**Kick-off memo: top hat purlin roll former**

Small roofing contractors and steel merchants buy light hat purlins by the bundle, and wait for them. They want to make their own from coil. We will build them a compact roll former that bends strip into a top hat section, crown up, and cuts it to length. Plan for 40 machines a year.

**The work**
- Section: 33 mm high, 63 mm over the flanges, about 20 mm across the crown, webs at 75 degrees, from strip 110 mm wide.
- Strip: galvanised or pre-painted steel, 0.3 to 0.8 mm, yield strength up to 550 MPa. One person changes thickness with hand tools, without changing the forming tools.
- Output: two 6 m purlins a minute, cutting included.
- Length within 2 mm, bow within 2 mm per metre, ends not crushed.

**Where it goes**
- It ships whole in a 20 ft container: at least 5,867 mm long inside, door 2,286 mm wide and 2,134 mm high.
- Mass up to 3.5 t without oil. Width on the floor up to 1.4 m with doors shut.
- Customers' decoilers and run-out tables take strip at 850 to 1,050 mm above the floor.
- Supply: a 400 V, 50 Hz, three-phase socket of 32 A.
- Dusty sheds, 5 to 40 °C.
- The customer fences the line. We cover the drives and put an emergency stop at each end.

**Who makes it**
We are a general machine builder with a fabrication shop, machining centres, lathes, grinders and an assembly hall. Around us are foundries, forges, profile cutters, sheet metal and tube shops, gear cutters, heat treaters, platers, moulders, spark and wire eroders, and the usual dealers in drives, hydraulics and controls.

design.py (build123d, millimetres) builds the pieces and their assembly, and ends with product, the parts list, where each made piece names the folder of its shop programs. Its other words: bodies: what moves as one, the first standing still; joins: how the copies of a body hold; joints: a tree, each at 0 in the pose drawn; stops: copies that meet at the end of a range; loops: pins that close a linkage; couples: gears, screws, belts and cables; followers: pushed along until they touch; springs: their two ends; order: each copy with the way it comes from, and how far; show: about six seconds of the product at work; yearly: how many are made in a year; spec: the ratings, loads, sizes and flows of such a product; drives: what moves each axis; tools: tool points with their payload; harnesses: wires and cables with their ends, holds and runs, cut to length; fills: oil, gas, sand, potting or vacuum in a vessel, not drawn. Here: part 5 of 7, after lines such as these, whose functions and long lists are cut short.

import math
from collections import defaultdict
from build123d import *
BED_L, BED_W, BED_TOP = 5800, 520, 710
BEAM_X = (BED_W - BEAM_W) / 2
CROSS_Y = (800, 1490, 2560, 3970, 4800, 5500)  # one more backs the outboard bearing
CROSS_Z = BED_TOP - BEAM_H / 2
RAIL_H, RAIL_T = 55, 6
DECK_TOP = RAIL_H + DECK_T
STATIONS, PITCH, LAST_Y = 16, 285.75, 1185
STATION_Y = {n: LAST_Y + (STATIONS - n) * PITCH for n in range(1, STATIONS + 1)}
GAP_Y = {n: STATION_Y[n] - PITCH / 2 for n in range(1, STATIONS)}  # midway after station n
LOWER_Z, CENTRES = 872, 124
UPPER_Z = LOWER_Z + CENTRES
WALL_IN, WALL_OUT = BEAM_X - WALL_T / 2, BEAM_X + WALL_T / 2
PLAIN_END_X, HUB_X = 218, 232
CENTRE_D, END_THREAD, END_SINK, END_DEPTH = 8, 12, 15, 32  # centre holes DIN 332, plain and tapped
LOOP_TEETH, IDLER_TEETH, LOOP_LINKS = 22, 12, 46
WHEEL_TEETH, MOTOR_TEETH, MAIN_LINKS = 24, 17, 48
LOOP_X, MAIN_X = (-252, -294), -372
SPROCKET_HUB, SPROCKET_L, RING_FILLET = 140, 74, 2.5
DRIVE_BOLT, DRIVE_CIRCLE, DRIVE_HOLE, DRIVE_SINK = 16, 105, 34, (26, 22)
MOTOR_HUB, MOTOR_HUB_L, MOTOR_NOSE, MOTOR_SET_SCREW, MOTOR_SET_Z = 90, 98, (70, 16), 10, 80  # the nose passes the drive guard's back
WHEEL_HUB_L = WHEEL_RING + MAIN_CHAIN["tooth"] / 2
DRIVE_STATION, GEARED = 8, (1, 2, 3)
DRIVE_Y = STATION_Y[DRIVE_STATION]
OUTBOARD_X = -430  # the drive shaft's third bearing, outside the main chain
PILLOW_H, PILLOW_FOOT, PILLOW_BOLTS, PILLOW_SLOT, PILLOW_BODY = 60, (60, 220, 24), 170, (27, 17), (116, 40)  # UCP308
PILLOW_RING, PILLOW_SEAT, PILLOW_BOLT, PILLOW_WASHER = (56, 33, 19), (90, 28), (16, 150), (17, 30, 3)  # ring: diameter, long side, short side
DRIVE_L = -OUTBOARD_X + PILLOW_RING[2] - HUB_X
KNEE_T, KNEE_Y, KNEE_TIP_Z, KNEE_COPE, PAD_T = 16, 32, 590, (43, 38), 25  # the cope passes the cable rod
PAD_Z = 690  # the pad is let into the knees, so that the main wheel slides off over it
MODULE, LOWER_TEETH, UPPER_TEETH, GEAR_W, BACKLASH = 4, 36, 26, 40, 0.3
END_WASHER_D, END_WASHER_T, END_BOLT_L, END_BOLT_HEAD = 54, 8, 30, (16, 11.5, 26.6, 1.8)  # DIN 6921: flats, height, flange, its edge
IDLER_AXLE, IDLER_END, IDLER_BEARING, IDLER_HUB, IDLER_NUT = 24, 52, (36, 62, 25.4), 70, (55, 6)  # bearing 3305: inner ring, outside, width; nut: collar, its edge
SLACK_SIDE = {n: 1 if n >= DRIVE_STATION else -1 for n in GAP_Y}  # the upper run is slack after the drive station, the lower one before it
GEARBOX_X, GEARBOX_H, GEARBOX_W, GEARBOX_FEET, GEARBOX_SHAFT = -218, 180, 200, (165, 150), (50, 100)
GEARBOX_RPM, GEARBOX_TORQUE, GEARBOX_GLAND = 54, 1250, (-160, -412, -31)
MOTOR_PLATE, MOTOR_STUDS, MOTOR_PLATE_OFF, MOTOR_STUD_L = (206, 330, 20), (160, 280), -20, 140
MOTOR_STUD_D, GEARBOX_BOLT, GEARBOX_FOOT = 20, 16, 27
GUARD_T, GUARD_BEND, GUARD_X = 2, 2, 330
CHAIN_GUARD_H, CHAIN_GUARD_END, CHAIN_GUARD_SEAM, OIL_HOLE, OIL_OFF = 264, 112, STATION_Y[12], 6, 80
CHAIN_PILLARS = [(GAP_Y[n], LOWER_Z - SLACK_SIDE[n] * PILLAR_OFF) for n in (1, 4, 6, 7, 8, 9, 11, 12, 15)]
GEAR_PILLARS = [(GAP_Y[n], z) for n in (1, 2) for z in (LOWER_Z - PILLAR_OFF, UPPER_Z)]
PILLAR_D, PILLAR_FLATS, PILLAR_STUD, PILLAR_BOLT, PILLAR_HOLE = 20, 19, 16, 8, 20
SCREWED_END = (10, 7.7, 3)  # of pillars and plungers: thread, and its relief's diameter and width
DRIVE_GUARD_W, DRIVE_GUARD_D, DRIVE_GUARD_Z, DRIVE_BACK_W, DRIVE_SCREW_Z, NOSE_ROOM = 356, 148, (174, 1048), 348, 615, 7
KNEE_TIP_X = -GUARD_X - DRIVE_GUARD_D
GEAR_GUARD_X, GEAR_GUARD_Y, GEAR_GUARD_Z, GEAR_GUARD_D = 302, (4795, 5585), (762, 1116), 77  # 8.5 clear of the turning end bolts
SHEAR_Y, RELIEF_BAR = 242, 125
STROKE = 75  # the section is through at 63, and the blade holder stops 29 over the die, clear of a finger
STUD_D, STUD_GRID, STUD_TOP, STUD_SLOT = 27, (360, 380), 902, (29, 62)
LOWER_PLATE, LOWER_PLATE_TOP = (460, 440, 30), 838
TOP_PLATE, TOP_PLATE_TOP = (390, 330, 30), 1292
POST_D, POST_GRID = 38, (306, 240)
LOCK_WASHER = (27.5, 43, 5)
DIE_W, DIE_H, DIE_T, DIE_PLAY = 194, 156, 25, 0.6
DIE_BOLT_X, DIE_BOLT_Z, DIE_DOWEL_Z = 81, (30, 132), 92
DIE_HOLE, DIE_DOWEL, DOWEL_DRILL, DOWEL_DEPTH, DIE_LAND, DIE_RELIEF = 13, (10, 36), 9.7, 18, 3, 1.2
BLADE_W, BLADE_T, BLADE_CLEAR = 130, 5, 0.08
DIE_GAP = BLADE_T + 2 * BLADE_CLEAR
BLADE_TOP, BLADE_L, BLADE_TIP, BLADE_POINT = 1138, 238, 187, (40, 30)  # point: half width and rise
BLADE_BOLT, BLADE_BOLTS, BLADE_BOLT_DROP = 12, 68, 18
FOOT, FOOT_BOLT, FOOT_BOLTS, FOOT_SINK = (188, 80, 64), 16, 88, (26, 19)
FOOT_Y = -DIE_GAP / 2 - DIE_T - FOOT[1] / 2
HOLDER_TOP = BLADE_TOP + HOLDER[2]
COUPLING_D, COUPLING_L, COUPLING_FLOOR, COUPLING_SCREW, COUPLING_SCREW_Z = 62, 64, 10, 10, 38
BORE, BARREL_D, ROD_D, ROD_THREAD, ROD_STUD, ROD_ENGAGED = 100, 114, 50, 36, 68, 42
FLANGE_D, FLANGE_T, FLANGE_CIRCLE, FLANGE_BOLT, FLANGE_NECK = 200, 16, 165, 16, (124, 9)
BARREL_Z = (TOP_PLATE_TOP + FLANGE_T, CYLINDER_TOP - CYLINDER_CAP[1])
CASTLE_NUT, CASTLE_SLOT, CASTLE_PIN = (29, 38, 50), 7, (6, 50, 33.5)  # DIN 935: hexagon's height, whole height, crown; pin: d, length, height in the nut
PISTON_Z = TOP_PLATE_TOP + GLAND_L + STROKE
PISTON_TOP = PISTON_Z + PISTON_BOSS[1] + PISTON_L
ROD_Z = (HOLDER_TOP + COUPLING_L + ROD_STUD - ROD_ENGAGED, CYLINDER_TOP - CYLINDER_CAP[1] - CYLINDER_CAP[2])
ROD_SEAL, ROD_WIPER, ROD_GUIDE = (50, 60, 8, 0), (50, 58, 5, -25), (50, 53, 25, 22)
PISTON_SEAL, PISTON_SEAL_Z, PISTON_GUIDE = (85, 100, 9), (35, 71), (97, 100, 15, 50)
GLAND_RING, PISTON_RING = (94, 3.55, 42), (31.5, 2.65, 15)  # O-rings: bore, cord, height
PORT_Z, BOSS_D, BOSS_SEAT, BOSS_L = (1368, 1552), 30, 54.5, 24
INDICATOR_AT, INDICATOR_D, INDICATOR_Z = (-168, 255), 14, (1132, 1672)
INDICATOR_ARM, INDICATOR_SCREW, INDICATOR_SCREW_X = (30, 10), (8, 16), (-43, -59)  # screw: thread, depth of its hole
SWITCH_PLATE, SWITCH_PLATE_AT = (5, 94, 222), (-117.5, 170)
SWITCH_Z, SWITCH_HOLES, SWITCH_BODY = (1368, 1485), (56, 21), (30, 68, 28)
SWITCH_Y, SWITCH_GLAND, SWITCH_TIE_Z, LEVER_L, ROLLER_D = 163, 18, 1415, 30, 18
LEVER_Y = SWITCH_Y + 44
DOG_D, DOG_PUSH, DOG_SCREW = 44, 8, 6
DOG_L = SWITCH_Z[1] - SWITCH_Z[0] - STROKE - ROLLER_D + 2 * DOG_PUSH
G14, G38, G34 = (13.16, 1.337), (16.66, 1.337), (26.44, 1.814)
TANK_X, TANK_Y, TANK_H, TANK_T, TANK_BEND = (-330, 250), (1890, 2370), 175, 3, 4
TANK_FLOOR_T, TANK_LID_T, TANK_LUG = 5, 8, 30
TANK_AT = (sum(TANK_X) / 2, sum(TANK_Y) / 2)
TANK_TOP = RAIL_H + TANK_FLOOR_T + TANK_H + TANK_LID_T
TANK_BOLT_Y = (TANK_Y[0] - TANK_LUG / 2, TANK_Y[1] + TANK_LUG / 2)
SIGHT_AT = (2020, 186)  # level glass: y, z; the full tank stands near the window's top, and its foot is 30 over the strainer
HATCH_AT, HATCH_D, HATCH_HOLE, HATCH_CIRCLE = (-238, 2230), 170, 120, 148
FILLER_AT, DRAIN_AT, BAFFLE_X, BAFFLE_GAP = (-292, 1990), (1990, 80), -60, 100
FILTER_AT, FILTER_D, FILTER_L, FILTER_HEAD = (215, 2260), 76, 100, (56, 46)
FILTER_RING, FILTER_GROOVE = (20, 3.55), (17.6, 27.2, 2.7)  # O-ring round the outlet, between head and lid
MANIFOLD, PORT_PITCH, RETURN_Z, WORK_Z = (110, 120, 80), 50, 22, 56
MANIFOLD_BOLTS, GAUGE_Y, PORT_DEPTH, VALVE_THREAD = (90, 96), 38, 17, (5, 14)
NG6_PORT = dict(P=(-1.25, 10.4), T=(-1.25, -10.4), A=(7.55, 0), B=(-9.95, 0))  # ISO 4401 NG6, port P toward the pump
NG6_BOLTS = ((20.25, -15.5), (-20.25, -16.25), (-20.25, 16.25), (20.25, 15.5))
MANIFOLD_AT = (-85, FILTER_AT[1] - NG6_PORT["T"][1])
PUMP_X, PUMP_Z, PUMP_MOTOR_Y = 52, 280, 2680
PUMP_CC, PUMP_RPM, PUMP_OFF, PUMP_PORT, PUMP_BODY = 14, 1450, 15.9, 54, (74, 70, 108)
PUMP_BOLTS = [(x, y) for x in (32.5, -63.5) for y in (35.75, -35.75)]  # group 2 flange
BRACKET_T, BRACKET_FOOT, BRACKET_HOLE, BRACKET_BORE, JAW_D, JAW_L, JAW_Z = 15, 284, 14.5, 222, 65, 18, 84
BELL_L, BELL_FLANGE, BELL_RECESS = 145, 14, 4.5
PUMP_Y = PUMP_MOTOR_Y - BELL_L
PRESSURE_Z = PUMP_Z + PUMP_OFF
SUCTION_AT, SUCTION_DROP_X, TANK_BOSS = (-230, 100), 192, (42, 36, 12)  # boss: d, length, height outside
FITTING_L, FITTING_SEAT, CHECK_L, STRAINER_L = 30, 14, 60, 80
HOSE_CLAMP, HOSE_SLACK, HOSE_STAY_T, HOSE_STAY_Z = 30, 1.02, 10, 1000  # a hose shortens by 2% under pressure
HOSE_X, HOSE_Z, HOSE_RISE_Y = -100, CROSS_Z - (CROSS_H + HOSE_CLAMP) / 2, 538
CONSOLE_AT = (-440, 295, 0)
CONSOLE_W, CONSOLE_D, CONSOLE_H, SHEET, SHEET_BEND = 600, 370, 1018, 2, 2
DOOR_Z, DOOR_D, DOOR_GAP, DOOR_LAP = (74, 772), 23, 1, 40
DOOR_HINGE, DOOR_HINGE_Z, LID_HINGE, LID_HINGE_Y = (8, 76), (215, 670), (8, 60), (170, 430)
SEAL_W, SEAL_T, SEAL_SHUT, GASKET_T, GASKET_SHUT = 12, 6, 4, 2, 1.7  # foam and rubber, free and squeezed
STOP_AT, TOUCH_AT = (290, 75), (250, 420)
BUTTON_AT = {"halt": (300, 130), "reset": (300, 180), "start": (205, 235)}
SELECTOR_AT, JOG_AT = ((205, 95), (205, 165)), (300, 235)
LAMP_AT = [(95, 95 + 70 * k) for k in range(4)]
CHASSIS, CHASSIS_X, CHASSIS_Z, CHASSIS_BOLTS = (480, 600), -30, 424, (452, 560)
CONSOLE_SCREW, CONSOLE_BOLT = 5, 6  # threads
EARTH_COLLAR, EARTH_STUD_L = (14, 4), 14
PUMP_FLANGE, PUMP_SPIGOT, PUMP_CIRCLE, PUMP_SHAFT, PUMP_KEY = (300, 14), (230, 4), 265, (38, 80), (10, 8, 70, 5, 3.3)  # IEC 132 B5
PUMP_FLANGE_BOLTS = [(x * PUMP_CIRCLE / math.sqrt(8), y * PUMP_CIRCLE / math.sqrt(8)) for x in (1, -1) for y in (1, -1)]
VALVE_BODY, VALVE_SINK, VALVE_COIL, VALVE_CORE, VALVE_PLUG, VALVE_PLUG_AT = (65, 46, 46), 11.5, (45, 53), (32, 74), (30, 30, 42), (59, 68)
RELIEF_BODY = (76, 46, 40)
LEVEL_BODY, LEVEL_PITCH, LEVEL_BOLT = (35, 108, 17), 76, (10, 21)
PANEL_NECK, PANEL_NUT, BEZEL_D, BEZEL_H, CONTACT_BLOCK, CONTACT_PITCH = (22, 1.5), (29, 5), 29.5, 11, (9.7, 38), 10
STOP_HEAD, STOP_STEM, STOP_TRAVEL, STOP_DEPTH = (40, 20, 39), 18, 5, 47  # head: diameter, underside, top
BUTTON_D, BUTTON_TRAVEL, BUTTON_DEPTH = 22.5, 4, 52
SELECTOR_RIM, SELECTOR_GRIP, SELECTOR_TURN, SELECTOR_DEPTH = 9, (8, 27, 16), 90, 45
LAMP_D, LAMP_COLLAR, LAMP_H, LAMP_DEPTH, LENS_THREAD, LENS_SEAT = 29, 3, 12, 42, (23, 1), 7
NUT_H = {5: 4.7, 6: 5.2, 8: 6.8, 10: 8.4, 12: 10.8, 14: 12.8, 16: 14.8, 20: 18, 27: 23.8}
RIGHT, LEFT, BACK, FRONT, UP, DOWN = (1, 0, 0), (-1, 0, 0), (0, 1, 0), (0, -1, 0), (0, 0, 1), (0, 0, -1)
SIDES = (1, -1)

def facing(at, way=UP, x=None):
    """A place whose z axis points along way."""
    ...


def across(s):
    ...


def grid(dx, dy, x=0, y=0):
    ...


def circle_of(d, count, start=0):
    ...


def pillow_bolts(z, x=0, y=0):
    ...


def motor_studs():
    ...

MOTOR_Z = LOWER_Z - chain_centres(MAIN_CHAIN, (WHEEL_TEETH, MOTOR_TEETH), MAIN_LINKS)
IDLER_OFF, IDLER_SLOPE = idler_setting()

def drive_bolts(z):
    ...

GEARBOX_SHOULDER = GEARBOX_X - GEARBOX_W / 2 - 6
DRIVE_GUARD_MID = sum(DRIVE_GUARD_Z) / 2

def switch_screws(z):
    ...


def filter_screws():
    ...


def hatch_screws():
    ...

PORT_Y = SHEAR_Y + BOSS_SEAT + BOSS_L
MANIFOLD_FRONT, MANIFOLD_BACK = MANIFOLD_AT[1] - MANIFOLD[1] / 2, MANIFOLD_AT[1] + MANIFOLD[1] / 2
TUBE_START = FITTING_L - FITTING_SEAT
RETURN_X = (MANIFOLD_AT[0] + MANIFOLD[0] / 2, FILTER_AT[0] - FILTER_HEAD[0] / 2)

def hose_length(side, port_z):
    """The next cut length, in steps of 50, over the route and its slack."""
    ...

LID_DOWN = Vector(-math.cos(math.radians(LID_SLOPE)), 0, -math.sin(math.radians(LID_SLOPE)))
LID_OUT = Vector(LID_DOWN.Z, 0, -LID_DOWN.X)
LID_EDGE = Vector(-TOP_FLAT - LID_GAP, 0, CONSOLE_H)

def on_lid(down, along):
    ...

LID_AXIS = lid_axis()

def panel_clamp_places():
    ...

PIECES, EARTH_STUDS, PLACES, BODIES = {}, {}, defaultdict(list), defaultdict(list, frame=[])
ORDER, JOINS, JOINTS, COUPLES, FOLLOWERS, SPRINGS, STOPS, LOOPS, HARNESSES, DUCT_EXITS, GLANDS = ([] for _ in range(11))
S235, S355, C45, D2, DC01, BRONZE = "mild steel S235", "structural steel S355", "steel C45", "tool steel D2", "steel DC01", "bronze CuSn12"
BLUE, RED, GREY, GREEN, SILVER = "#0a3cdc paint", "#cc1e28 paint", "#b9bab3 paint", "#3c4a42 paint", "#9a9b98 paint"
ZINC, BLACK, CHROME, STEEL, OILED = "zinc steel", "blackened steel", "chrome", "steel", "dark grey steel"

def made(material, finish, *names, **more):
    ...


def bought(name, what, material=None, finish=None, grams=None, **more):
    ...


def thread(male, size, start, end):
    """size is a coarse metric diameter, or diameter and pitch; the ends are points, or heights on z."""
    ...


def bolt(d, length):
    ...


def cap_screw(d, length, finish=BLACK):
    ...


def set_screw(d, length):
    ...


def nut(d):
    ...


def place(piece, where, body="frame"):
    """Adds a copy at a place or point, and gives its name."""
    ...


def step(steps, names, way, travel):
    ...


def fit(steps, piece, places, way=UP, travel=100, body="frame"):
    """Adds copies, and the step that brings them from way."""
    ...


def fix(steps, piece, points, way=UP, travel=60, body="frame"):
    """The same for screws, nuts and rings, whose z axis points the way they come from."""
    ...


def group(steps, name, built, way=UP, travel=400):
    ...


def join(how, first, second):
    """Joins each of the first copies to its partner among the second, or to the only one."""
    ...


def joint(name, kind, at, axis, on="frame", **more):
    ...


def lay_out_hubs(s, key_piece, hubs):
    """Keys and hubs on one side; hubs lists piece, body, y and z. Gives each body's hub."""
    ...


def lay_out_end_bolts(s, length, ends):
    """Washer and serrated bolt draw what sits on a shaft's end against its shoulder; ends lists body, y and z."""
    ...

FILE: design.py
def lay_out_drive():
    made(C45, BLACK, "Station sprocket", "Drive sprocket", "Main wheel", "Motor sprocket", "Lower gear", "Upper gear")
    made(S235, ZINC, "End washer")
    made(S235, BLUE, "Motor plate")
    unit = f"helical-bevel gear motor 7.5 kW 400 V, {GEARBOX_RPM} rpm, {GEARBOX_TORQUE} N m, shaft 50, height 180"
    bought("Gear motor", unit, "cast iron", BLUE, 118000)
    bought("Gear motor shaft", unit, C45, STEEL, 5700)
    bought("Hub key", "parallel key DIN6885 A 12 x 8 x 32", C45, STEEL, 22)
    bought("Sprocket key", "parallel key DIN6885 A 12 x 8 x 63", C45, STEEL, 45)
    bought("End bolt", f"serrated hex flange bolt M{END_THREAD} x {END_BOLT_L}, class 8.8, zinc plated, DIN 6921", "steel, class 8.8", ZINC, 47, threads=[thread(True, END_THREAD, 0, -END_BOLT_L)])
    bought("Motor stud", f"ROD M20x{MOTOR_STUD_L}", finish=ZINC)
    bought("Station chain", f"roller chain ISO 606 16B-1, {LOOP_LINKS} links with connecting link", STEEL, BLACK, 3150)
    bought("Main chain", f"roller chain ISO 606 24B-1, {MAIN_LINKS} links with connecting link", STEEL, BLACK, 12800)
    # The motor plate stands on four studs; lowering it tightens the main chain
    feet = MOTOR_Z - GEARBOX_H
    fix(ORDER, "Motor stud", [(*p, RAIL_H + 1 + MOTOR_STUD_L) for p in motor_studs()])
    fix(ORDER, "Lock nut", [(*p, DECK_TOP) for p in motor_studs()], UP, 130)
    fix(ORDER, nut(20), [(*p, feet - MOTOR_PLATE[2] - NUT_H[20]) for p in motor_studs()], UP, 100)
    fit(ORDER, "Motor plate", [(GEARBOX_X, DRIVE_Y + MOTOR_PLATE_OFF, feet - MOTOR_PLATE[2])])
    fix(ORDER, nut(20), [(*p, feet) for p in motor_studs()])
    step(ORDER, [place("Gear motor", (GEARBOX_X, DRIVE_Y, MOTOR_Z)), place("Gear motor shaft", facing((GEARBOX_SHOULDER, DRIVE_Y, MOTOR_Z), LEFT), "main drive")], LEFT, 400)
    for s in SIDES:
        pair = [(x, y, feet + GEARBOX_FOOT) for x, y in grid(*GEARBOX_FEET, GEARBOX_X, DRIVE_Y + MOTOR_PLATE_OFF) if (x - GEARBOX_X) * s > 0]
        ORDER.append({"put": [place(bolt(GEARBOX_BOLT, 45), p) for p in pair], "path": [[0, 0, 60], [s * BED_W, 0, 0]]})
    joint("main drive", "hinge", (GEARBOX_X, DRIVE_Y, MOTOR_Z), RIGHT)
    left = [("Drive sprocket" if n == DRIVE_STATION else "Station sprocket", f"lower roll {n}", y, LOWER_Z) for n, y in STATION_Y.items()]
    right = [(f"{half.title()} gear", f"{half} roll {n}", STATION_Y[n], z) for n in GEARED for half, z in (("lower", LOWER_Z), ("upper", UPPER_Z))]
    sprockets, gears = lay_out_hubs(-1, "Sprocket key", left), lay_out_hubs(1, "Hub key", right)
    lay_out_end_bolts(-1, SPROCKET_L, [end for piece, *end in left if piece == "Station sprocket"])
    lay_out_end_bolts(1, GEAR_W, [end for _, *end in right])
    chains = []
    for n, y in GAP_Y.items():
        chains.append(place("Station chain", facing((LOOP_X[n % 2], y, LOWER_Z), LEFT, (0, -SLACK_SIDE[n], 0))))
        drive, follows = [f"lower roll {k}" for k in ((n, n + 1) if n >= DRIVE_STATION else (n + 1, n))]
        COUPLES.append({"follows": follows, "drive": drive, "between": [sprockets[follows], sprockets[drive]], "belt": chains[-1]})
        COUPLES.append({"follows": f"idler {n}", "drive": drive, "between": [f"Idler sprocket-{n}", sprockets[drive]], "belt": chains[-1], "crossed": True})
    ORDER.append({"put": chains, "in_place": "wound"})
    for n in GEARED:
        COUPLES.append({"follows": f"upper roll {n}", "drive": f"lower roll {n}", "ratio": -LOWER_TEETH / UPPER_TEETH, "between": [gears[f"upper roll {n}"], gears[f"lower roll {n}"]]})


def lay_out_idlers():
    """Each loop's idler is slid along its slot in the wall against the slack run. Its nut, which is reached with the guards on, is drawn to 650 N m and clamps ring, stand and wall with 135 kN."""
    unit = f"idler sprocket set 16B-1, {IDLER_TEETH} teeth, sealed double-row ball bearing 3305 (static 20 kN), axle bolt M{IDLER_AXLE} class 8.8"
    bought("Idler sprocket", unit, C45, BLACK, 900)
    axles = [bought(name, unit, "steel, class 8.8", ZINC, grams, threads=[thread(True, IDLER_AXLE, 0, -IDLER_END)]) for name, grams in (("Short idler axle", 600), ("Long idler axle", 750))]
    stands = ("Short idler stand", "Long idler stand")
    made(C45, BLACK, *stands)
    bought("Idler nut", f"hexagon collar nut M{IDLER_AXLE}, collar {IDLER_NUT[0]}, class 8, zinc plated", "steel, class 8", ZINC, 220, threads=[thread(False, IDLER_AXLE, 0, IDLER_AXLE)])
    places = {n: (y, LOWER_Z + SLACK_SIDE[n] * IDLER_OFF) for n, y in GAP_Y.items()}
    for n, at in places.items():
        steps, seat, wheel = [], facing((-WALL_OUT, *at), LEFT), facing((LOOP_X[n % 2], *at), LEFT) * Rot(0, 0, 180 / IDLER_TEETH)
        step(steps, [place(axles[n % 2], seat), place("Idler sprocket", wheel, f"idler {n}")], LEFT, 60)
        fit(steps, stands[n % 2], [seat], RIGHT, 130)
        group(ORDER, f"idler {n}", steps, LEFT, 60)
        joint(f"idler {n}", "hinge", wheel.position, RIGHT)
    fix(ORDER, "Idler nut", [(-WALL_IN, *at) for at in places.values()], RIGHT, 40)


def lay_out_guards():
    made(DC01, GREY, "Front chain guard", "Middle chain guard", "Centre chain guard", "Rear chain guard", "Chain guard end", "Drive guard back", "Drive guard", "Gear guard", "Gear guard back")
    made("free-cutting steel 11SMnPb30", ZINC, "Chain guard pillar", "Gear guard pillar", threads=[thread(True, SCREWED_END[0], -SCREWED_END[2], -PILLAR_STUD)])
    fix(ORDER, "Gear guard pillar", [(WALL_OUT, *p) for p in GEAR_PILLARS], RIGHT)
    steps, y = [], sum(GEAR_GUARD_Y) / 2
    guard = fix(steps, "Gear guard", [(GEAR_GUARD_X, y, sum(GEAR_GUARD_Z) / 2)], RIGHT)
    join("weld", fit(steps, "Gear guard back", [facing((GEAR_GUARD_X - GEAR_GUARD_D, y, GEAR_GUARD_Z[1] - GUARD_T), RIGHT)], LEFT), guard)
    group(ORDER, "gear guard", steps, RIGHT, 120)
    fix(ORDER, bolt(8, 16), [(GEAR_GUARD_X, *p) for p in GEAR_PILLARS], RIGHT)
    fix(ORDER, "Chain guard pillar", [(-WALL_OUT, *p) for p in CHAIN_PILLARS], LEFT, 120)
    for piece, end in (("Front chain guard", LAST_Y - CHAIN_GUARD_END + GUARD_T / 2), ("Rear chain guard", STATION_Y[1] + CHAIN_GUARD_END - GUARD_T / 2)):
        steps = []
        join("weld", fit(steps, piece, [(-GUARD_X, DRIVE_Y, LOWER_Z)]), fit(steps, "Chain guard end", [(-GUARD_X, end, LOWER_Z)], RIGHT, 120))
        group(ORDER, piece.lower(), steps, LEFT, 180)
    for piece in ("Middle chain guard", "Centre chain guard"):
        fit(ORDER, piece, [(-GUARD_X, DRIVE_Y, LOWER_Z)], LEFT, 260)
    for s in SIDES:
        half = place("Drive guard back", facing((-GUARD_X - GUARD_T / 2, DRIVE_Y, DRIVE_GUARD_MID), across(s)))
        ORDER.append({"put": [half], "path": [[-2 * GUARD_T, 0, 0], [0, s * (SPROCKET_HUB / 2 + 4), 0], [0, 0, DRIVE_GUARD_Z[1]]]})
    stays = [(DRIVE_Y + s * PITCH / 2, CROSS_Z) for s in SIDES]
    fix(ORDER, bolt(8, 16), [(-GUARD_X - GUARD_T * (abs(y - DRIVE_Y) < DRIVE_BACK_W / 2), y, z) for y, z in CHAIN_PILLARS + stays], LEFT)


def lay_out_main_chain():
    """It runs between the drive guard's back and its cover, and pulls on the drive shaft between two bearings."""
    made(S235, BLUE, "Bearing riser")
    unit = "pillow block UCP308, shaft 40, 60 high, bolts 170 apart, sealed"
    body, base = f"lower roll {DRIVE_STATION}", LOWER_Z - PILLOW_H + PILLOW_FOOT[2]
    at, centre = facing((-HUB_X - SPROCKET_L, DRIVE_Y, LOWER_Z), LEFT), (OUTBOARD_X, DRIVE_Y, LOWER_Z)
    wheel = fit(ORDER, "Main wheel", [at * Rot(0, 0, 180)], LEFT, 160, body)
    fit(ORDER, cap_screw(DRIVE_BOLT, 80, ZINC), [at * Pos(p) for p in drive_bolts(WHEEL_HUB_L - DRIVE_SINK[1])], LEFT, 110, body)
    fix(ORDER, "Motor sprocket", [(GEARBOX_SHOULDER, DRIVE_Y, MOTOR_Z)], LEFT, 120, "main drive")
    fix(ORDER, set_screw(MOTOR_SET_SCREW, 20), [(GEARBOX_SHOULDER - MOTOR_SET_Z, DRIVE_Y, MOTOR_Z + GEARBOX_SHAFT[0] / 2 + 20)], UP, 40, "main drive")
    chain = place("Main chain", facing((MAIN_X, DRIVE_Y, LOWER_Z), LEFT))
    ORDER.append({"put": [chain], "in_place": "wound"})
    COUPLES.append({"follows": body, "drive": "main drive", "between": [wheel[0], "Motor sprocket-1"], "belt": chain})
    fit(ORDER, "Bearing riser", [(OUTBOARD_X, DRIVE_Y, PAD_Z + PAD_T)], LEFT)
    step(ORDER, [place(bought("Pillow block", unit, "cast iron", GREEN, 2600), centre), place(bought("Pillow block ring", unit, "bearing steel 100Cr6", STEEL, 450), facing(centre, LEFT), body)], LEFT, 100)
    fix(ORDER, bought("Washer M16", f"ISO7089 M{PILLOW_BOLT[0]}", finish=ZINC), pillow_bolts(base, OUTBOARD_X, DRIVE_Y), UP, 200)
    fix(ORDER, bolt(*PILLOW_BOLT), pillow_bolts(base + PILLOW_WASHER[2], OUTBOARD_X, DRIVE_Y), UP, 300)
    lay_out_end_bolts(-1, DRIVE_L, [(body, DRIVE_Y, LOWER_Z)])
    fix(ORDER, "Drive guard", [(KNEE_TIP_X - GUARD_T, DRIVE_Y, DRIVE_GUARD_MID)], LEFT, 140)
    fix(ORDER, bolt(8, 16), [(KNEE_TIP_X - GUARD_T, DRIVE_Y + s * KNEE_Y, DRIVE_SCREW_Z) for s in SIDES], LEFT)


def on_shear(z, x=0, y=0):
    return (x, SHEAR_Y + y, z)


def lay_out_cylinder():
    """Gives the steps that build the cylinder."""
    made(S355, RED, "Cylinder barrel", "Cylinder cap", "Cylinder flange")
    made(S355, RED, "Port boss", threads=[thread(False, G38, BOSS_L, BOSS_L - 14)])
    made("ductile iron", STEEL, "Cylinder gland", "Piston")
    made(C45, CHROME, "Piston rod", threads=[thread(True, ROD_THREAD, -ROD_STUD, -8), thread(True, ROD_THREAD, PISTON_TOP - 5 - ROD_Z[0], ROD_Z[1] - ROD_Z[0])])
    bought("Piston nut", f"castle nut DIN 935 M{ROD_THREAD}, class 8", "steel, class 8", BLACK, 420, threads=[thread(False, ROD_THREAD, 0, CASTLE_NUT[1])])
    bought("Piston nut pin", "slotted spring pin ISO 8752 {} x {}, heavy duty".format(*CASTLE_PIN), "spring steel", BLACK, 7)
    for name, (bore, outside, width, *_), grams in (("Rod seal", ROD_SEAL, 7), ("Rod wiper", ROD_WIPER, 3), ("Piston seal", PISTON_SEAL, 19)):
        bought(name, f"hydraulic {name.lower()} {bore} x {outside} x {width}, polyurethane u-cup, 400 bar", "rubber PU", "blue rubber", grams)
    for name, (bore, outside, width, _) in (("Rod guide ring", ROD_GUIDE), ("Piston guide ring", PISTON_GUIDE)):
        bought(name, f"guide band {bore} x {outside} x {width}, filled PTFE", "PTFE", "brown plastic", 30, flexible=True)
    for name, (bore, cord, _) in (("Gland O-ring", GLAND_RING), ("Piston O-ring", PISTON_RING)):
        bought(name, f"ORING {bore}x{cord}", "rubber NBR")
    tube, piston, gland, ram = [], [], [], []
    barrel = fit(tube, "Cylinder barrel", [on_shear(BARREL_Z[0])])
    welded = fit(tube, "Cylinder cap", [on_shear(BARREL_Z[1])]) + fit(tube, "Cylinder flange", [on_shear(TOP_PLATE_TOP)], DOWN)
    join("weld", welded + fix(tube, "Port boss", [on_shear(z, 0, BOSS_SEAT) for z in PORT_Z], BACK), barrel)
    fit(piston, "Piston", [on_shear(PISTON_Z)], body="blade")
    fix(piston, "Piston seal", [on_shear(PISTON_Z + PISTON_SEAL_Z[0] + PISTON_SEAL[2])], DOWN, 60, "blade")
    fix(piston, "Piston seal", [on_shear(PISTON_Z + PISTON_SEAL_Z[1])], UP, 60, "blade")
    piston.append({"put": [place("Piston guide ring", on_shear(PISTON_Z + PISTON_GUIDE[3]), "blade")], "in_place": "wound"})
    fit(ram, "Piston rod", [on_shear(ROD_Z[0])], body="blade")
    fit(ram, "Piston O-ring", [on_shear(PISTON_Z + PISTON_RING[2])], UP, 140, "blade")
    group(ram, "piston", piston, UP, 155)
    fix(ram, "Piston nut", [on_shear(PISTON_TOP)], body="blade")
    join("press", fix(ram, "Piston nut pin", [on_shear(PISTON_TOP + CASTLE_PIN[2], -CASTLE_PIN[1] / 2)], RIGHT, 60, "blade"), ["Piston rod-1"])
    group(tube, "ram", ram, DOWN, 300)
    fit(gland, "Cylinder gland", [on_shear(TOP_PLATE_TOP)])
    fit(gland, "Gland O-ring", [on_shear(TOP_PLATE_TOP + GLAND_RING[2])])
    fit(gland, "Rod seal", [on_shear(TOP_PLATE_TOP + ROD_SEAL[3])])
    fix(gland, "Rod wiper", [on_shear(TOP_PLATE_TOP + ROD_WIPER[3] + ROD_WIPER[2])], DOWN)
    gland.append({"put": [place("Rod guide ring", on_shear(TOP_PLATE_TOP + ROD_GUIDE[3]))], "in_place": "wound"})
    group(tube, "gland", gland, DOWN, 200)
    return tube


def lay_out_shear():
    under = LOWER_PLATE_TOP - LOWER_PLATE[2]
    made(S235, SILVER, "Lower plate", threads=[thread(False, STUD_D, (x, y, 0), (x, y, LOWER_PLATE[2])) for x, y in grid(*POST_GRID)])
    made(S235, SILVER, "Top plate", "Switch plate", "Die foot", "Blade holder")
    made(S355, SILVER, "Rod coupling", threads=[thread(False, ROD_THREAD, COUPLING_L, COUPLING_L - ROD_ENGAGED - 4)])
    made(C45, STEEL, "Shear post", threads=[thread(True, STUD_D, 2 - LOWER_PLATE[2], -6)])
    made(D2, STEEL, "Entry die", "Die plate", "Die spacer")
    made(D2, BLACK, "Blade")
    made(S235, STEEL, "Indicator arm", "Switch dog")
    bought("Lock washer", "spring lock washer M27, DIN 127 B", "spring steel", BLACK, 33)
    bought("Die dowel", "ISO2338 {}x{}".format(*DIE_DOWEL))
    bought("Indicator rod", f"ROD M{INDICATOR_D}x{INDICATOR_Z[1] - INDICATOR_Z[0]}", finish=ZINC)
    unit = "limit switch with roller lever, holes 56 x 21, 1 NC 1 NO, 24 V"
    bought("Limit switch", unit, "zinc die-cast", "black plastic", 150, threads=[thread(False, 4, (0, y, z), (-12, y, z)) for y, z in grid(*SWITCH_HOLES)])
    bought("Limit switch lever", unit, STEEL, ZINC, 25)
    studs, posts = grid(*STUD_GRID, 0, SHEAR_Y), grid(*POST_GRID, 0, SHEAR_Y)
    fix(ORDER, nut(STUD_D), [(*p, under - NUT_H[STUD_D]) for p in studs], UP, 130)
    fit(ORDER, "Lower plate", [on_shear(under)], UP, 110)
    fix(ORDER, "Lock washer", [(*p, LOWER_PLATE_TOP) for p in studs], UP, 80)
    fix(ORDER, nut(STUD_D), [(*p, LOWER_PLATE_TOP + LOCK_WASHER[2]) for p in studs], UP, 80)

    die, outer = [], DIE_GAP / 2 + DIE_T
    halves = [Location(on_shear(LOWER_PLATE_TOP), (0, 0, angle)) for angle in (0, 180)]
    plates = [half * Pos(0, DIE_GAP / 2, 0) for half in halves]
    entry = fit(die, "Entry die", plates[:1])
    join("press", fix(die, "Die dowel", [on_shear(LOWER_PLATE_TOP + DIE_DOWEL_Z, s * DIE_BOLT_X, DIE_DOWEL[1] / 2) for s in SIDES], FRONT), entry)
    fit(die, "Die spacer", halves, FRONT)
    fit(die, "Die plate", plates[1:], FRONT)
    fit(die, "Die foot", [on_shear(LOWER_PLATE_TOP, 0, FOOT_Y)], FRONT)
    for z, length, y in zip(DIE_BOLT_Z, (150, 70), (-outer - FOOT[1], -outer)):
        fix(die, bolt(12, length), [on_shear(LOWER_PLATE_TOP + z, s * DIE_BOLT_X, y) for s in SIDES], FRONT, 170)
    fix(die, nut(12), [on_shear(LOWER_PLATE_TOP + z, s * DIE_BOLT_X, outer) for s in SIDES for z in DIE_BOLT_Z], BACK)
    group(ORDER, "die", die)
    fix(ORDER, cap_screw(16, 70, ZINC), [on_shear(LOWER_PLATE_TOP + FOOT[2] - FOOT_SINK[1], s * FOOT_BOLTS / 2, FOOT_Y) for s in SIDES], UP, 200)
    fit(ORDER, "Shear post", [(*p, LOWER_PLATE_TOP) for p in posts])

    head, holder = [], []
    top = fit(head, "Top plate", [on_shear(TOP_PLATE_TOP - TOP_PLATE[2])])
    join("weld", fit(head, "Switch plate", [(*SWITCH_PLATE_AT, TOP_PLATE_TOP)]), top)
    group(head, "cylinder", lay_out_cylinder())
    fix(head, bolt(16, 50), [on_shear(TOP_PLATE_TOP - TOP_PLATE[2], x, y) for x, y in circle_of(FLANGE_CIRCLE, 4, 45)], DOWN)
    join("weld", fit(holder, "Blade holder", [on_shear(BLADE_TOP)], body="blade"), fit(holder, "Rod coupling", [on_shear(HOLDER_TOP)], body="blade"))
    fit(head, bought("Rod lock nut", f"ISO4035 M{ROD_THREAD}", finish=ZINC), [on_shear(HOLDER_TOP + COUPLING_L)], DOWN, 80, "blade")
    group(head, "blade holder", holder, DOWN, 60)
    fix(head, set_screw(COUPLING_SCREW, 10), [on_shear(HOLDER_TOP + COUPLING_SCREW_Z, 0, -ROD_THREAD / 2 - 10)], FRONT, 30, "blade")
    fit(head, "Blade", [on_shear(BLADE_TOP)], FRONT, 60, "blade")
    fix(head, cap_screw(12, 25), [on_shear(BLADE_TOP - BLADE_BOLT_DROP, s * BLADE_BOLTS / 2, -BLADE_T / 2) for s in SIDES], FRONT, 60, "blade")
    group(ORDER, "shear head", head, UP, 450)
    fix(ORDER, "Lock washer", [(*p, TOP_PLATE_TOP) for p in posts])
    fix(ORDER, nut(STUD_D), [(*p, TOP_PLATE_TOP + LOCK_WASHER[2]) for p in posts])
    joint("blade", "slide", on_shear(TOP_PLATE_TOP), DOWN, range=[0, STROKE])
    STOPS.extend([{"joint": "blade", "at": 0, "between": ["Piston rod-1", "Cylinder cap-1"]}, {"joint": "blade", "at": STROKE, "between": ["Piston-1", "Cylinder gland-1"]}])

    # The dog on the indicator rod presses one switch at each end of the stroke
    arm_top, dog_z = HOLDER_TOP + INDICATOR_ARM[1], SWITCH_Z[1] + DOG_PUSH - ROLLER_D / 2 - DOG_L
    fit(ORDER, "Indicator arm", [(0, INDICATOR_AT[1], HOLDER_TOP)], LEFT, 200, "blade")
    fix(ORDER, cap_screw(8, 20), [(x, INDICATOR_AT[1], arm_top) for x in INDICATOR_SCREW_X], UP, 30, "blade")
    fit(ORDER, nut(INDICATOR_D), [(*INDICATOR_AT, arm_top)], LEFT, 60, "blade")
    fix(ORDER, "Indicator rod", [(*INDICATOR_AT, INDICATOR_Z[1])], UP, 400, "blade")
    fix(ORDER, nut(INDICATOR_D), [(*INDICATOR_AT, HOLDER_TOP)], DOWN, 40, "blade")
    dog = fix(ORDER, "Switch dog", [(*INDICATOR_AT, dog_z)], UP, 220, "blade")
    fix(ORDER, set_screw(6, 8), [(INDICATOR_AT[0], INDICATOR_AT[1] + INDICATOR_D / 2 + 8, dog_z + DOG_L / 2)], BACK, 30, "blade")
    face = SWITCH_PLATE_AT[0] - SWITCH_PLATE[0] / 2
    for z, body, angle, swing in ((SWITCH_Z[0], "lower switch", 0, (-30, 0)), (SWITCH_Z[1], "upper switch", math.degrees(math.asin(DOG_PUSH / LEVER_L)), (0, 30))):
        pivot = (face - SWITCH_BODY[0], LEVER_Y, z)
        parts = [place("Limit switch", (face, SWITCH_Y, z)), place("Limit switch lever", Location(pivot, (angle, 0, 0)), body)]
        step(ORDER, parts, FRONT, 150)
        joint(body, "hinge", pivot, RIGHT, range=[end - angle for end in swing])
        FOLLOWERS.append({"joint": body, "between": [parts[1], dog[0]], "toward": -1 if angle else 1})
    fix(ORDER, cap_screw(4, 12, ZINC), [(face + SWITCH_PLATE[0], *p) for z in SWITCH_Z for p in switch_screws(z)], RIGHT, 20)

def lay_out_pump():
    motor, pump, coupling = "IEC induction motor 132S B5, 5.5 kW, 1450 rpm, 400 V in delta", f"gear pump group 2, {PUMP_CC} cm3, European flange, G ports, 250 bar", "jaw coupling 28, bore 38 keyed and taper 1:8, 160 N m"
    bought("Pump motor", motor, "aluminium", "#1e64f0 paint", 34320)
    bought("Pump motor cowl", motor, "mild steel", "#1e64f0 paint", 1170)
    bought("Pump motor shaft", motor, C45, STEEL, 3510)
    half = PUMP_BODY[1] / 2
    bought("Pump", pump, "aluminium", "aluminium", 2450, threads=[thread(False, size, (-PUMP_OFF, s * half, -PUMP_PORT), (-PUMP_OFF, s * (half - 14), -PUMP_PORT)) for s, size in zip(SIDES, (G38, G34))])
    bought("Pump shaft", pump, STEEL, STEEL, 120, threads=[thread(True, 12, 40, 56)])
    bought("Motor hub", coupling, STEEL, STEEL, 850)
    bought("Spider", coupling, "TPU", "red plastic", 30)
    bought("Pump hub", coupling, STEEL, STEEL, 900)
    bought("Bell housing", f"bell housing IEC 132 B5 to group 2 pump, {BELL_L} long", "aluminium", "aluminium", 3600, threads=[thread(False, 8, (x, y, BELL_L), (x, y, BELL_L - 16)) for x, y in PUMP_BOLTS])
    bought("Tube fitting", "male stud coupling G3/8 x 15L, ISO 8434-1", STEEL, ZINC, 95, threads=[thread(True, G38, 0, -12)])
    bought("Suction fitting", "male stud coupling G3/4 x 22L, ISO 8434-1", STEEL, ZINC, 190, threads=[thread(True, G34, 0, -12)])
    made(S235, BLACK, "Pressure tube", "Suction tube", "Return tube")
    flange, face = facing((PUMP_X, PUMP_MOTOR_Y, PUMP_Z), FRONT, DOWN), facing((PUMP_X, PUMP_Y, PUMP_Z), BACK, DOWN)
    steps, motor_steps = [], []
    fit(steps, "Bell housing", [flange])
    step(steps, [place("Pump", face), place("Pump shaft", face, "pump")], FRONT, 70)
    fix(steps, cap_screw(8, 30), [(PUMP_X + y, PUMP_Y - 16, PUMP_Z - x) for x, y in PUMP_BOLTS], FRONT, 130)
    fit(steps, "Pump hub", [flange], BACK, 140, "pump")
    fix(steps, nut(12), [(PUMP_X, PUMP_MOTOR_Y - JAW_Z - JAW_L, PUMP_Z)], BACK, 120, "pump")
    step(motor_steps, [place("Pump motor", flange), place("Pump motor cowl", flange), place("Pump motor shaft", flange, "pump")], BACK, 100)
    join("press", fit(motor_steps, "Motor hub", [flange], FRONT, 60, "pump"), ["Pump motor shaft-1"])
    fit(motor_steps, "Spider", [flange], FRONT, 40, "pump")
    for name, built, travel in (("pump", steps, BELL_L + PUMP_BODY[2]), ("pump motor", motor_steps, BELL_L)):
        ORDER.extend([{"group": name, "steps": built}, {"put": ["@" + name], "path": [[0, travel, 0], [BED_W, 0, 0]]}])
    for s in SIDES:
        pair = [(PUMP_X + x, PUMP_Z + z) for x, z in PUMP_FLANGE_BOLTS if x * s > 0]
        fit(ORDER, nut(12), [facing((x, PUMP_MOTOR_Y + PUMP_FLANGE[1], z), BACK) for x, z in pair], across(s), 400)
        ORDER.append({"put": [place(bolt(12, 55), facing((x, PUMP_MOTOR_Y - BELL_FLANGE - BRACKET_T, z), FRONT)) for x, z in pair], "path": [[0, -170, 0], [400 * s, 0, 0]]})
    joint("pump", "hinge", flange.position, BACK)
    ports = (PUMP_Y - PUMP_PORT, PRESSURE_Z)
    for s, fitting, tube in ((1, "Suction fitting", "Suction tube"), (-1, "Tube fitting", "Pressure tube")):
        join("crimp", fix(ORDER, fitting, [(PUMP_X + s * half, *ports)], across(s)), fit(ORDER, tube, [(PUMP_X, *ports)], across(s), 20))


def lay_out_tank():
    made(S235, GREEN, "Tank floor", "Tank wall", "Tank back", "Tank baffle", "Tank lid", "Tank hatch", "Suction boss", "Drop pipe")
    PIECES["Drain boss"] = {**PIECES["Port boss"], "finish": GREEN}
    made("rubber NBR", "black rubber", "Hatch gasket")
    made(S355, BLACK, "Manifold")
    bought("Strainer", "suction strainer G3/4, 125 micron, 40 L/min", STEEL, ZINC, 200, threads=[thread(True, G34, 0, -14)])
    bought("Filler cap", "filler breather G3/4, 10 micron", "PA6", "black plastic", 60, threads=[thread(True, G34, 0, -12)])
    bought("Plug", "screw plug G3/8 with seal, DIN 908", STEEL, ZINC, 28, threads=[thread(True, G38, 0, -12)])
    bought("Level gauge", "oil level gauge 76 mm centres, M10", "aluminium and clear pa6", "black", 113, threads=[thread(True, 10, (0, s * LEVEL_PITCH / 2, 0), (0, s * LEVEL_PITCH / 2, -21)) for s in SIDES])
    unit = "spin-on return filter 30 L/min, G3/8, 10 micron"
    bought("Filter head", unit, "aluminium", "black paint", 380, threads=[thread(False, G38, (-FILTER_HEAD[0] / 2, 0, RETURN_Z), (13 - FILTER_HEAD[0] / 2, 0, RETURN_Z))])
    bought("Filter can", unit, STEEL, "#6e7078 paint", 450)
    unit = "directional valve NG6, 4/3 tandem centre, 24 V dc, plugs with suppressor diodes, 60 L/min"
    bought("Directional valve", unit, "cast iron", "dark grey paint", 1000)
    bought("Valve solenoid", unit, "steel and copper", "black", 486)
    bought("Relief valve", f"sandwich valve NG6, relief P to T, 60 L/min, set {RELIEF_BAR} bar", STEEL, "black", 923)
    bought("Check valve", "in-line check valve G3/8 x 15L, 30 L/min", STEEL, ZINC, 210, threads=[thread(True, G38, 0, -12)])
    bought("Pressure gauge", "pressure gauge 63, 0 to 250 bar, G1/4 below", "stainless steel", STEEL, 210, threads=[thread(True, G14, 0, -12)])
    steps, lid_steps, foot = [], [], RAIL_H + TANK_FLOOR_T
    floor = fit(steps, "Tank floor", [(*TANK_AT, RAIL_H)])
    wall = fit(steps, "Tank wall", [(*TANK_AT, foot)])
    back = fit(steps, "Tank back", [(TANK_AT[0], TANK_Y[1], foot)], BACK)
    join("weld", wall + back + fit(steps, "Tank baffle", [(BAFFLE_X, TANK_Y[1] - TANK_T, foot)], UP, 200), floor)
    mouth = TANK_Y[1] + TANK_BOSS[2]
    join("weld", wall + fix(steps, "Suction boss", [(SUCTION_AT[0], mouth - TANK_BOSS[1], SUCTION_AT[1])], BACK), back)
    join("weld", fix(steps, "Drain boss", [(TANK_X[0] + TANK_T, *DRAIN_AT)], LEFT), wall)
    join("weld", fix(steps, nut(10), [(TANK_X[1] - TANK_T, SIGHT_AT[0], SIGHT_AT[1] + s * LEVEL_PITCH / 2) for s in SIDES], LEFT), wall)
    lid = fit(lid_steps, "Tank lid", [(*TANK_AT, TANK_TOP)])
    pipe_down = fix(lid_steps, "Drop pipe", [(*FILTER_AT, TANK_TOP)], DOWN)
    group(steps, "tank lid", lid_steps, UP, 170)
    join("weld", pipe_down + wall + back, lid)
    strainer = place("Strainer", facing((SUCTION_AT[0], mouth - TANK_BOSS[1], SUCTION_AT[1]), FRONT))
    steps.append({"put": [strainer], "path": [[0, HATCH_AT[1] - mouth + TANK_BOSS[1] + STRAINER_L / 2, 0], [0, 0, TANK_TOP]]})
    fix(steps, "Plug", [(TANK_X[0] + TANK_T - BOSS_L, *DRAIN_AT)], LEFT)
    fit(steps, "Level gauge", [facing((TANK_X[1], *SIGHT_AT), RIGHT, BACK)], RIGHT)
    fit(steps, "Hatch gasket", [(*HATCH_AT, TANK_TOP)])
    fit(steps, "Tank hatch", [(*HATCH_AT, TANK_TOP + GASKET_SHUT)])
    fix(steps, bolt(6, 16), [(*p, TANK_TOP + GASKET_SHUT + TANK_FLOOR_T) for p in hatch_screws()])
    fix(steps, "Filler cap", [(*FILLER_AT, TANK_TOP)])
    join("crimp", fix(steps, "Suction fitting", [(SUCTION_AT[0], mouth, SUCTION_AT[1])], BACK), ["Suction tube-1"])

    (x, y), top, level = MANIFOLD_AT, TANK_TOP + MANIFOLD[2], (FILTER_AT[1], TANK_TOP + RETURN_Z)
    fit(steps, "Manifold", [(x, y, TANK_TOP)])
    fix(steps, cap_screw(8, 90), [(*p, top) for p in grid(*MANIFOLD_BOLTS, x, y)], UP, 100)
    for s in SIDES:
        fix(steps, "Plug", [(x + s * MANIFOLD[0] / 2, y, TANK_TOP + WORK_Z)], across(s))
    join("crimp", fix(steps, "Check valve", [(x + NG6_PORT["P"][0], MANIFOLD_BACK, PRESSURE_Z)], BACK), ["Pressure tube-1"])
    fix(steps, "Pressure gauge", [(x + NG6_PORT["P"][0], y + GAUGE_Y, top)])
    stack = Location((x, y, top))
    fit(steps, "Relief valve", [stack])
    valve = stack * Pos(0, 0, RELIEF_BODY[2])
    step(steps, [place("Directional valve", valve), *[place("Valve solenoid", valve * Rot(0, 0, angle)) for angle in (180, 0)]], UP, 100)
    screw = bought("Valve screw", "valve mounting screw M5 x 85, 12.9, small head", STEEL, BLACK, 14, threads=[thread(True, 5, -63, -85)])
    fix(steps, screw, [(x + u, y + v, top + RELIEF_BODY[2] + VALVE_BODY[2] - VALVE_SINK) for u, v in NG6_BOLTS], UP, 130)
    fittings = fix(steps, "Tube fitting", [(RETURN_X[0], *level)], RIGHT)
    tube = fix(steps, "Return tube", [(RETURN_X[0] + TUBE_START, *level)], RIGHT)
    head = []
    fit(head, "Filter head", [(*FILTER_AT, TANK_TOP)])
    fix(head, bought("Filter O-ring", "ORING {}x{}".format(*FILTER_RING), "rubber NBR"), [(*FILTER_AT, TANK_TOP + FILTER_GROOVE[2] / 2)], DOWN)
    join("crimp", fittings + fix(head, "Tube fitting", [(RETURN_X[1], *level)], LEFT), tube)
    group(steps, "filter head", head, RIGHT, 120)
    fix(steps, bolt(6, 16), [(*p, TANK_TOP + 8) for p in filter_screws()])
    fit(steps, "Filter can", [(*FILTER_AT, TANK_TOP + FILTER_HEAD[1])])
    ORDER.extend([{"group": "tank", "steps": steps}, {"put": ["@tank"], "path": [[0, -20, 0], [-650, 0, 0]]}])
    fix(ORDER, bolt(8, 16), [(s * BEAM_X, y, foot) for s in SIDES for y in TANK_BOLT_Y], UP, 20)


def lay_out_hoses():
    bought("Hose end", "crimped hose end DN10, swivel male G3/8", STEEL, ZINC, 85, threads=[thread(True, G38, 0, -12)])
    bought("Hose clamp", "twin hose clamp 17, DIN 3015", "PP", "black plastic", 50)
    for way, clamps in ((DOWN, [(HOSE_X, y, HOSE_Z) for y in CROSS_Y[:2]]), (BACK, [(HOSE_X, HOSE_RISE_Y, HOSE_STAY_Z)])):
        fix(ORDER, "Hose clamp", clamps, way, 100)
        fix(ORDER, bolt(6, 35), [Vector(p) + Vector(way) * HOSE_CLAMP / 2 for p in clamps], way)
    for s, name, z in zip(SIDES, ("Lift hose", "Cut hose"), PORT_Z):
        length = hose_length(s, z)
        bought(name, f"hydraulic hose DN10, 2SC, 330 bar, {length} mm", "rubber NBR", "black rubber", round(0.42 * length))
        ends = fix(ORDER, "Hose end", [(MANIFOLD_AT[0] + s * PORT_PITCH / 2, MANIFOLD_FRONT, TANK_TOP + WORK_Z)], FRONT, 20) + fix(ORDER, "Hose end", [(0, PORT_Y, z)], BACK, 20)
        hose = place(name, (0, 0, 0))
        ORDER.append({"put": [hose], "in_place": "threaded"})
        join("crimp", ends, [hose])


def oil_lines():
    """Bar, clear bore and both ends of each line: suction, pressure, lift, cut and return."""
    valve = {name: (MANIFOLD_AT[0] + x, MANIFOLD_AT[1] + y, TANK_TOP + MANIFOLD[2] - 4) for name, (x, y) in NG6_PORT.items()}
    suction, delivery = [(PUMP_X + s * PUMP_BODY[1] / 2, PUMP_Y - PUMP_PORT, PRESSURE_Z) for s in SIDES]
    return [(1, 16, (SUCTION_AT[0], TANK_Y[1], SUCTION_AT[1]), suction), (RELIEF_BAR, 6, delivery, valve["P"]),
            *[(RELIEF_BAR, 6, valve[name], on_shear(z, 0, BOSS_SEAT)) for name, z in zip("AB", PORT_Z)], (3, 6, valve["T"], (RETURN_X[1], FILTER_AT[1], TANK_TOP + RETURN_Z))]


def on_console(x, y, z):
    return (CONSOLE_AT[0] + x, CONSOLE_AT[1] + y, z)


# Each leaf's hinges: size, places, axis, and the side from which they are welded
HINGES = {"door": (DOOR_HINGE, [on_console(-CONSOLE_D - DOOR_GAP / 2, -DOOR_HINGE[0] / 2, z) for z in DOOR_HINGE_Z], UP, FRONT),
          "lid": (LID_HINGE, [on_console(LID_AXIS.X, y, LID_AXIS.Z) for y in LID_HINGE_Y], BACK, UP)}


def in_lid(down, depth, x=FRONT):
    """A place on the lid's middle line, down its slope and under its face."""
    return Plane(Vector(on_console(0, CONSOLE_W / 2, 0)) + LID_EDGE + LID_DOWN * down - LID_OUT * depth, x, LID_OUT).location


def from_doorway(steps, count, x, z):
    """The last steps bring their pieces in by the doorway, to this place on a side wall."""
    steps[-count:] = [{"put": s["put"], "path": [[0, 100 * s["from"][1], 0], [-CONSOLE_D / 2 - x, 0, CHASSIS_Z - z], [-CONSOLE_D, 0, 0]]} for s in steps[-count:]]


def weld_hinges(steps, leaf, half, sheet):
    """Pins go on the case and eyes on the leaf, in a jig; the finished leaf is hung on while open."""
    size, points, axis, way = HINGES[leaf]
    piece = bought(f"{leaf.title()} hinge {half}", f"weld-on bullet hinge {size[0]} x {size[1]}", S235, "dark grey paint", round(0.003 * size[0] ** 2 * size[1]))
    join("weld", fit(steps, piece, [facing(p, axis) for p in points], way, 30, leaf if half == "eye" else "frame"), sheet)


def hang(steps, leaf, built, angle, **more):
    size, (at, _), axis, way = HINGES[leaf]
    steps += [{"group": leaf, "steps": built},
              {"put": ["@" + leaf], "turn": {"at": list(at), "axis": list(axis), "angle": angle}, "path": [list(Vector(axis) * (size[1] / 3 + 1)), list(Vector(way) * 300)]}]
    joint(leaf, "hinge", at, axis, **more)


def lay_out_earth_stud(steps, name, at, way, sheet, body="frame"):
    stud = bought("Earth stud", "earthing weld stud M6 with collar", S235, ZINC, 7, threads=[thread(True, CONSOLE_BOLT, EARTH_COLLAR[1], EARTH_STUD_L)])
    where = Plane(origin=at, z_dir=way).location
    welded = fit(steps, stud, [where], way, 20, body)
    join("weld", welded, sheet)
    lay_out_earth_nut(steps, name, welded, where * Pos(0, 0, EARTH_COLLAR[1]), body)


def lay_out_earth_nut(steps, name, stud, seat, body="frame"):
    EARTH_STUDS[name] = stud[0], seat
    locking = bought("Earth nut", "serrated flange lock nut M6, DIN 6923", "steel, class 8", ZINC, 3, threads=[thread(False, CONSOLE_BOLT, 0, CONSOLE_BOLT)])
    fit(steps, locking, [seat], seat.z_axis.direction, 20, body)


def lay_out_panel_device(steps, where, out, front, behind):
    """A device in a panel hole: the parts that come from outside together, then those from inside; each is a piece and its body."""
    step(steps, [place(piece, where, body) for piece, body in front], out, 60)
    for piece, body in behind:
        step(steps, [place(piece, where, body)], -Vector(out), 45)


def lay_out_controls(steps, lid):
    neck, ring = PANEL_NECK, [thread(False, PANEL_NECK, -SHEET, -SHEET - PANEL_NUT[1])]
    unit = "emergency stop button for a 22.3 hole, mushroom head 40, twist release, 2 NC, 24 V"
    bought("Stop button body", unit, "pa6", CHROME, 14, threads=[thread(True, neck, -13, -0.5)])
    bought("Stop button head", unit, "pa6", "red plastic", 14)
    bought("Stop button nut", unit, "pa6", "grey plastic", 4, threads=ring)
    bought("Stop button contacts", unit, "pa6", "grey plastic", 28)
    for name, colour, contacts in (("Halt button", "red", "1 NC"), ("Reset button", "white", "1 NO"), ("Start button", "green", "2 NO")):
        unit = f"industrial push button 22 mm, momentary, flush, {contacts}"
        bought(f"{name} barrel", unit, "pa66", CHROME, 12, threads=[thread(True, neck, -1, -14)])
        bought(name, unit, "pc", colour + " plastic", 2.5)
        bought(f"{name} nut", unit, "pa66", "grey plastic", 3, threads=ring)
        bought(f"{name} contacts", unit, "pa66", "grey plastic", 19)
    for name, action, grams in (("Selector", "two maintained positions, 1 NO", 20), ("Jog switch", "three positions, spring return to the middle, 2 NO", 30)):
        unit = f"selector switch for a 22.3 hole, {action}, 24 V"
        bought(f"{name} head", unit, "pa6", CHROME, 12, threads=[thread(True, neck, -2, -16)])
        bought(f"{name} handle", unit, "pa6", "black plastic", 7)
        bought(f"{name} nut", unit, "pa6", "grey plastic", 2.5, threads=ring)
        bought(f"{name} contacts", unit, "pa6", "grey plastic", grams)
    unit = "LED signal lamp for a 22.3 hole, screw-on lens, 24 V"
    bought("Lamp body", unit, "pa6", "black plastic", 13, threads=[thread(True, neck, 0, -27), thread(True, LENS_THREAD, LAMP_COLLAR, LENS_SEAT)])
    for lens, colour in (("Red lens", "#b4462d"), ("Green lens", "#14a5aa")):
        bought(lens, unit, "pc", colour + " plastic", 3.6, threads=[thread(False, LENS_THREAD, LAMP_COLLAR, LENS_SEAT + 1)])
    bought("Lamp nut", unit, "pa6", "black plastic", 2, threads=ring)
    unit = "touch panel 7 inch with four screw clamps, cut-out 197 x 141, 24 V 6 W"
    bought("Panel clamp", "mounting clip with M4 screw", STEEL, ZINC, 10)
    bought("Touch panel", unit, "pc-abs v0", "light grey plastic", 747)
    bought("Touch screen", unit, "glass", "black glass", 53)
    at = lambda p: lid * Location(on_lid(*p), (0, 0, -90))
    buttons = [(p, name, f"{name} barrel", name, BUTTON_TRAVEL) for key, p in BUTTON_AT.items() for name in [f"{key.title()} button"]]
    for p, name, fixed, moving, travel in ((STOP_AT, "Stop button", "Stop button body", "Stop button head", STOP_TRAVEL), *buttons):
        body = name.lower()
        lay_out_panel_device(steps, at(p), LID_OUT, [(fixed, "lid"), (moving, body)], [(f"{name} nut", "lid"), (f"{name} contacts", "lid")])
        joint(body, "slide", at(p).position, -LID_OUT, "lid", range=[0, travel])
    for p, name, body, end in ((SELECTOR_AT[0], "Selector", "pump selector", 0), (SELECTOR_AT[1], "Selector", "mode selector", 0), (JOG_AT, "Jog switch", "direction selector", SELECTOR_TURN / 2)):
        lay_out_panel_device(steps, at(p), LID_OUT, [(f"{name} head", "lid"), (f"{name} handle", body)], [(f"{name} nut", "lid"), (f"{name} contacts", "lid")])
        join("press", steps[-1]["put"], steps[-3]["put"])  # the contacts' carrier pushes on the barrel
        joint(body, "hinge", at(p).position, LID_OUT, "lid", range=[end - SELECTOR_TURN, end])
    for p, lens in zip(LAMP_AT, ("Red lens", *["Green lens"] * 3)):
        lay_out_panel_device(steps, at(p), LID_OUT, [("Lamp body", "lid"), (lens, "lid")], [("Lamp nut", "lid")])
    lay_out_panel_device(steps, at(TOUCH_AT), LID_OUT, [("Touch panel", "lid"), ("Touch screen", "lid")], [])
    join("glue", ["Touch screen-1"], ["Touch panel-1"])
    for slot in panel_clamp_places():
        join("clamp", fit(steps, "Panel clamp", [at(TOUCH_AT) * slot], (at(TOUCH_AT) * slot).y_axis.direction, 10, "lid"), ["Touch panel-1"])
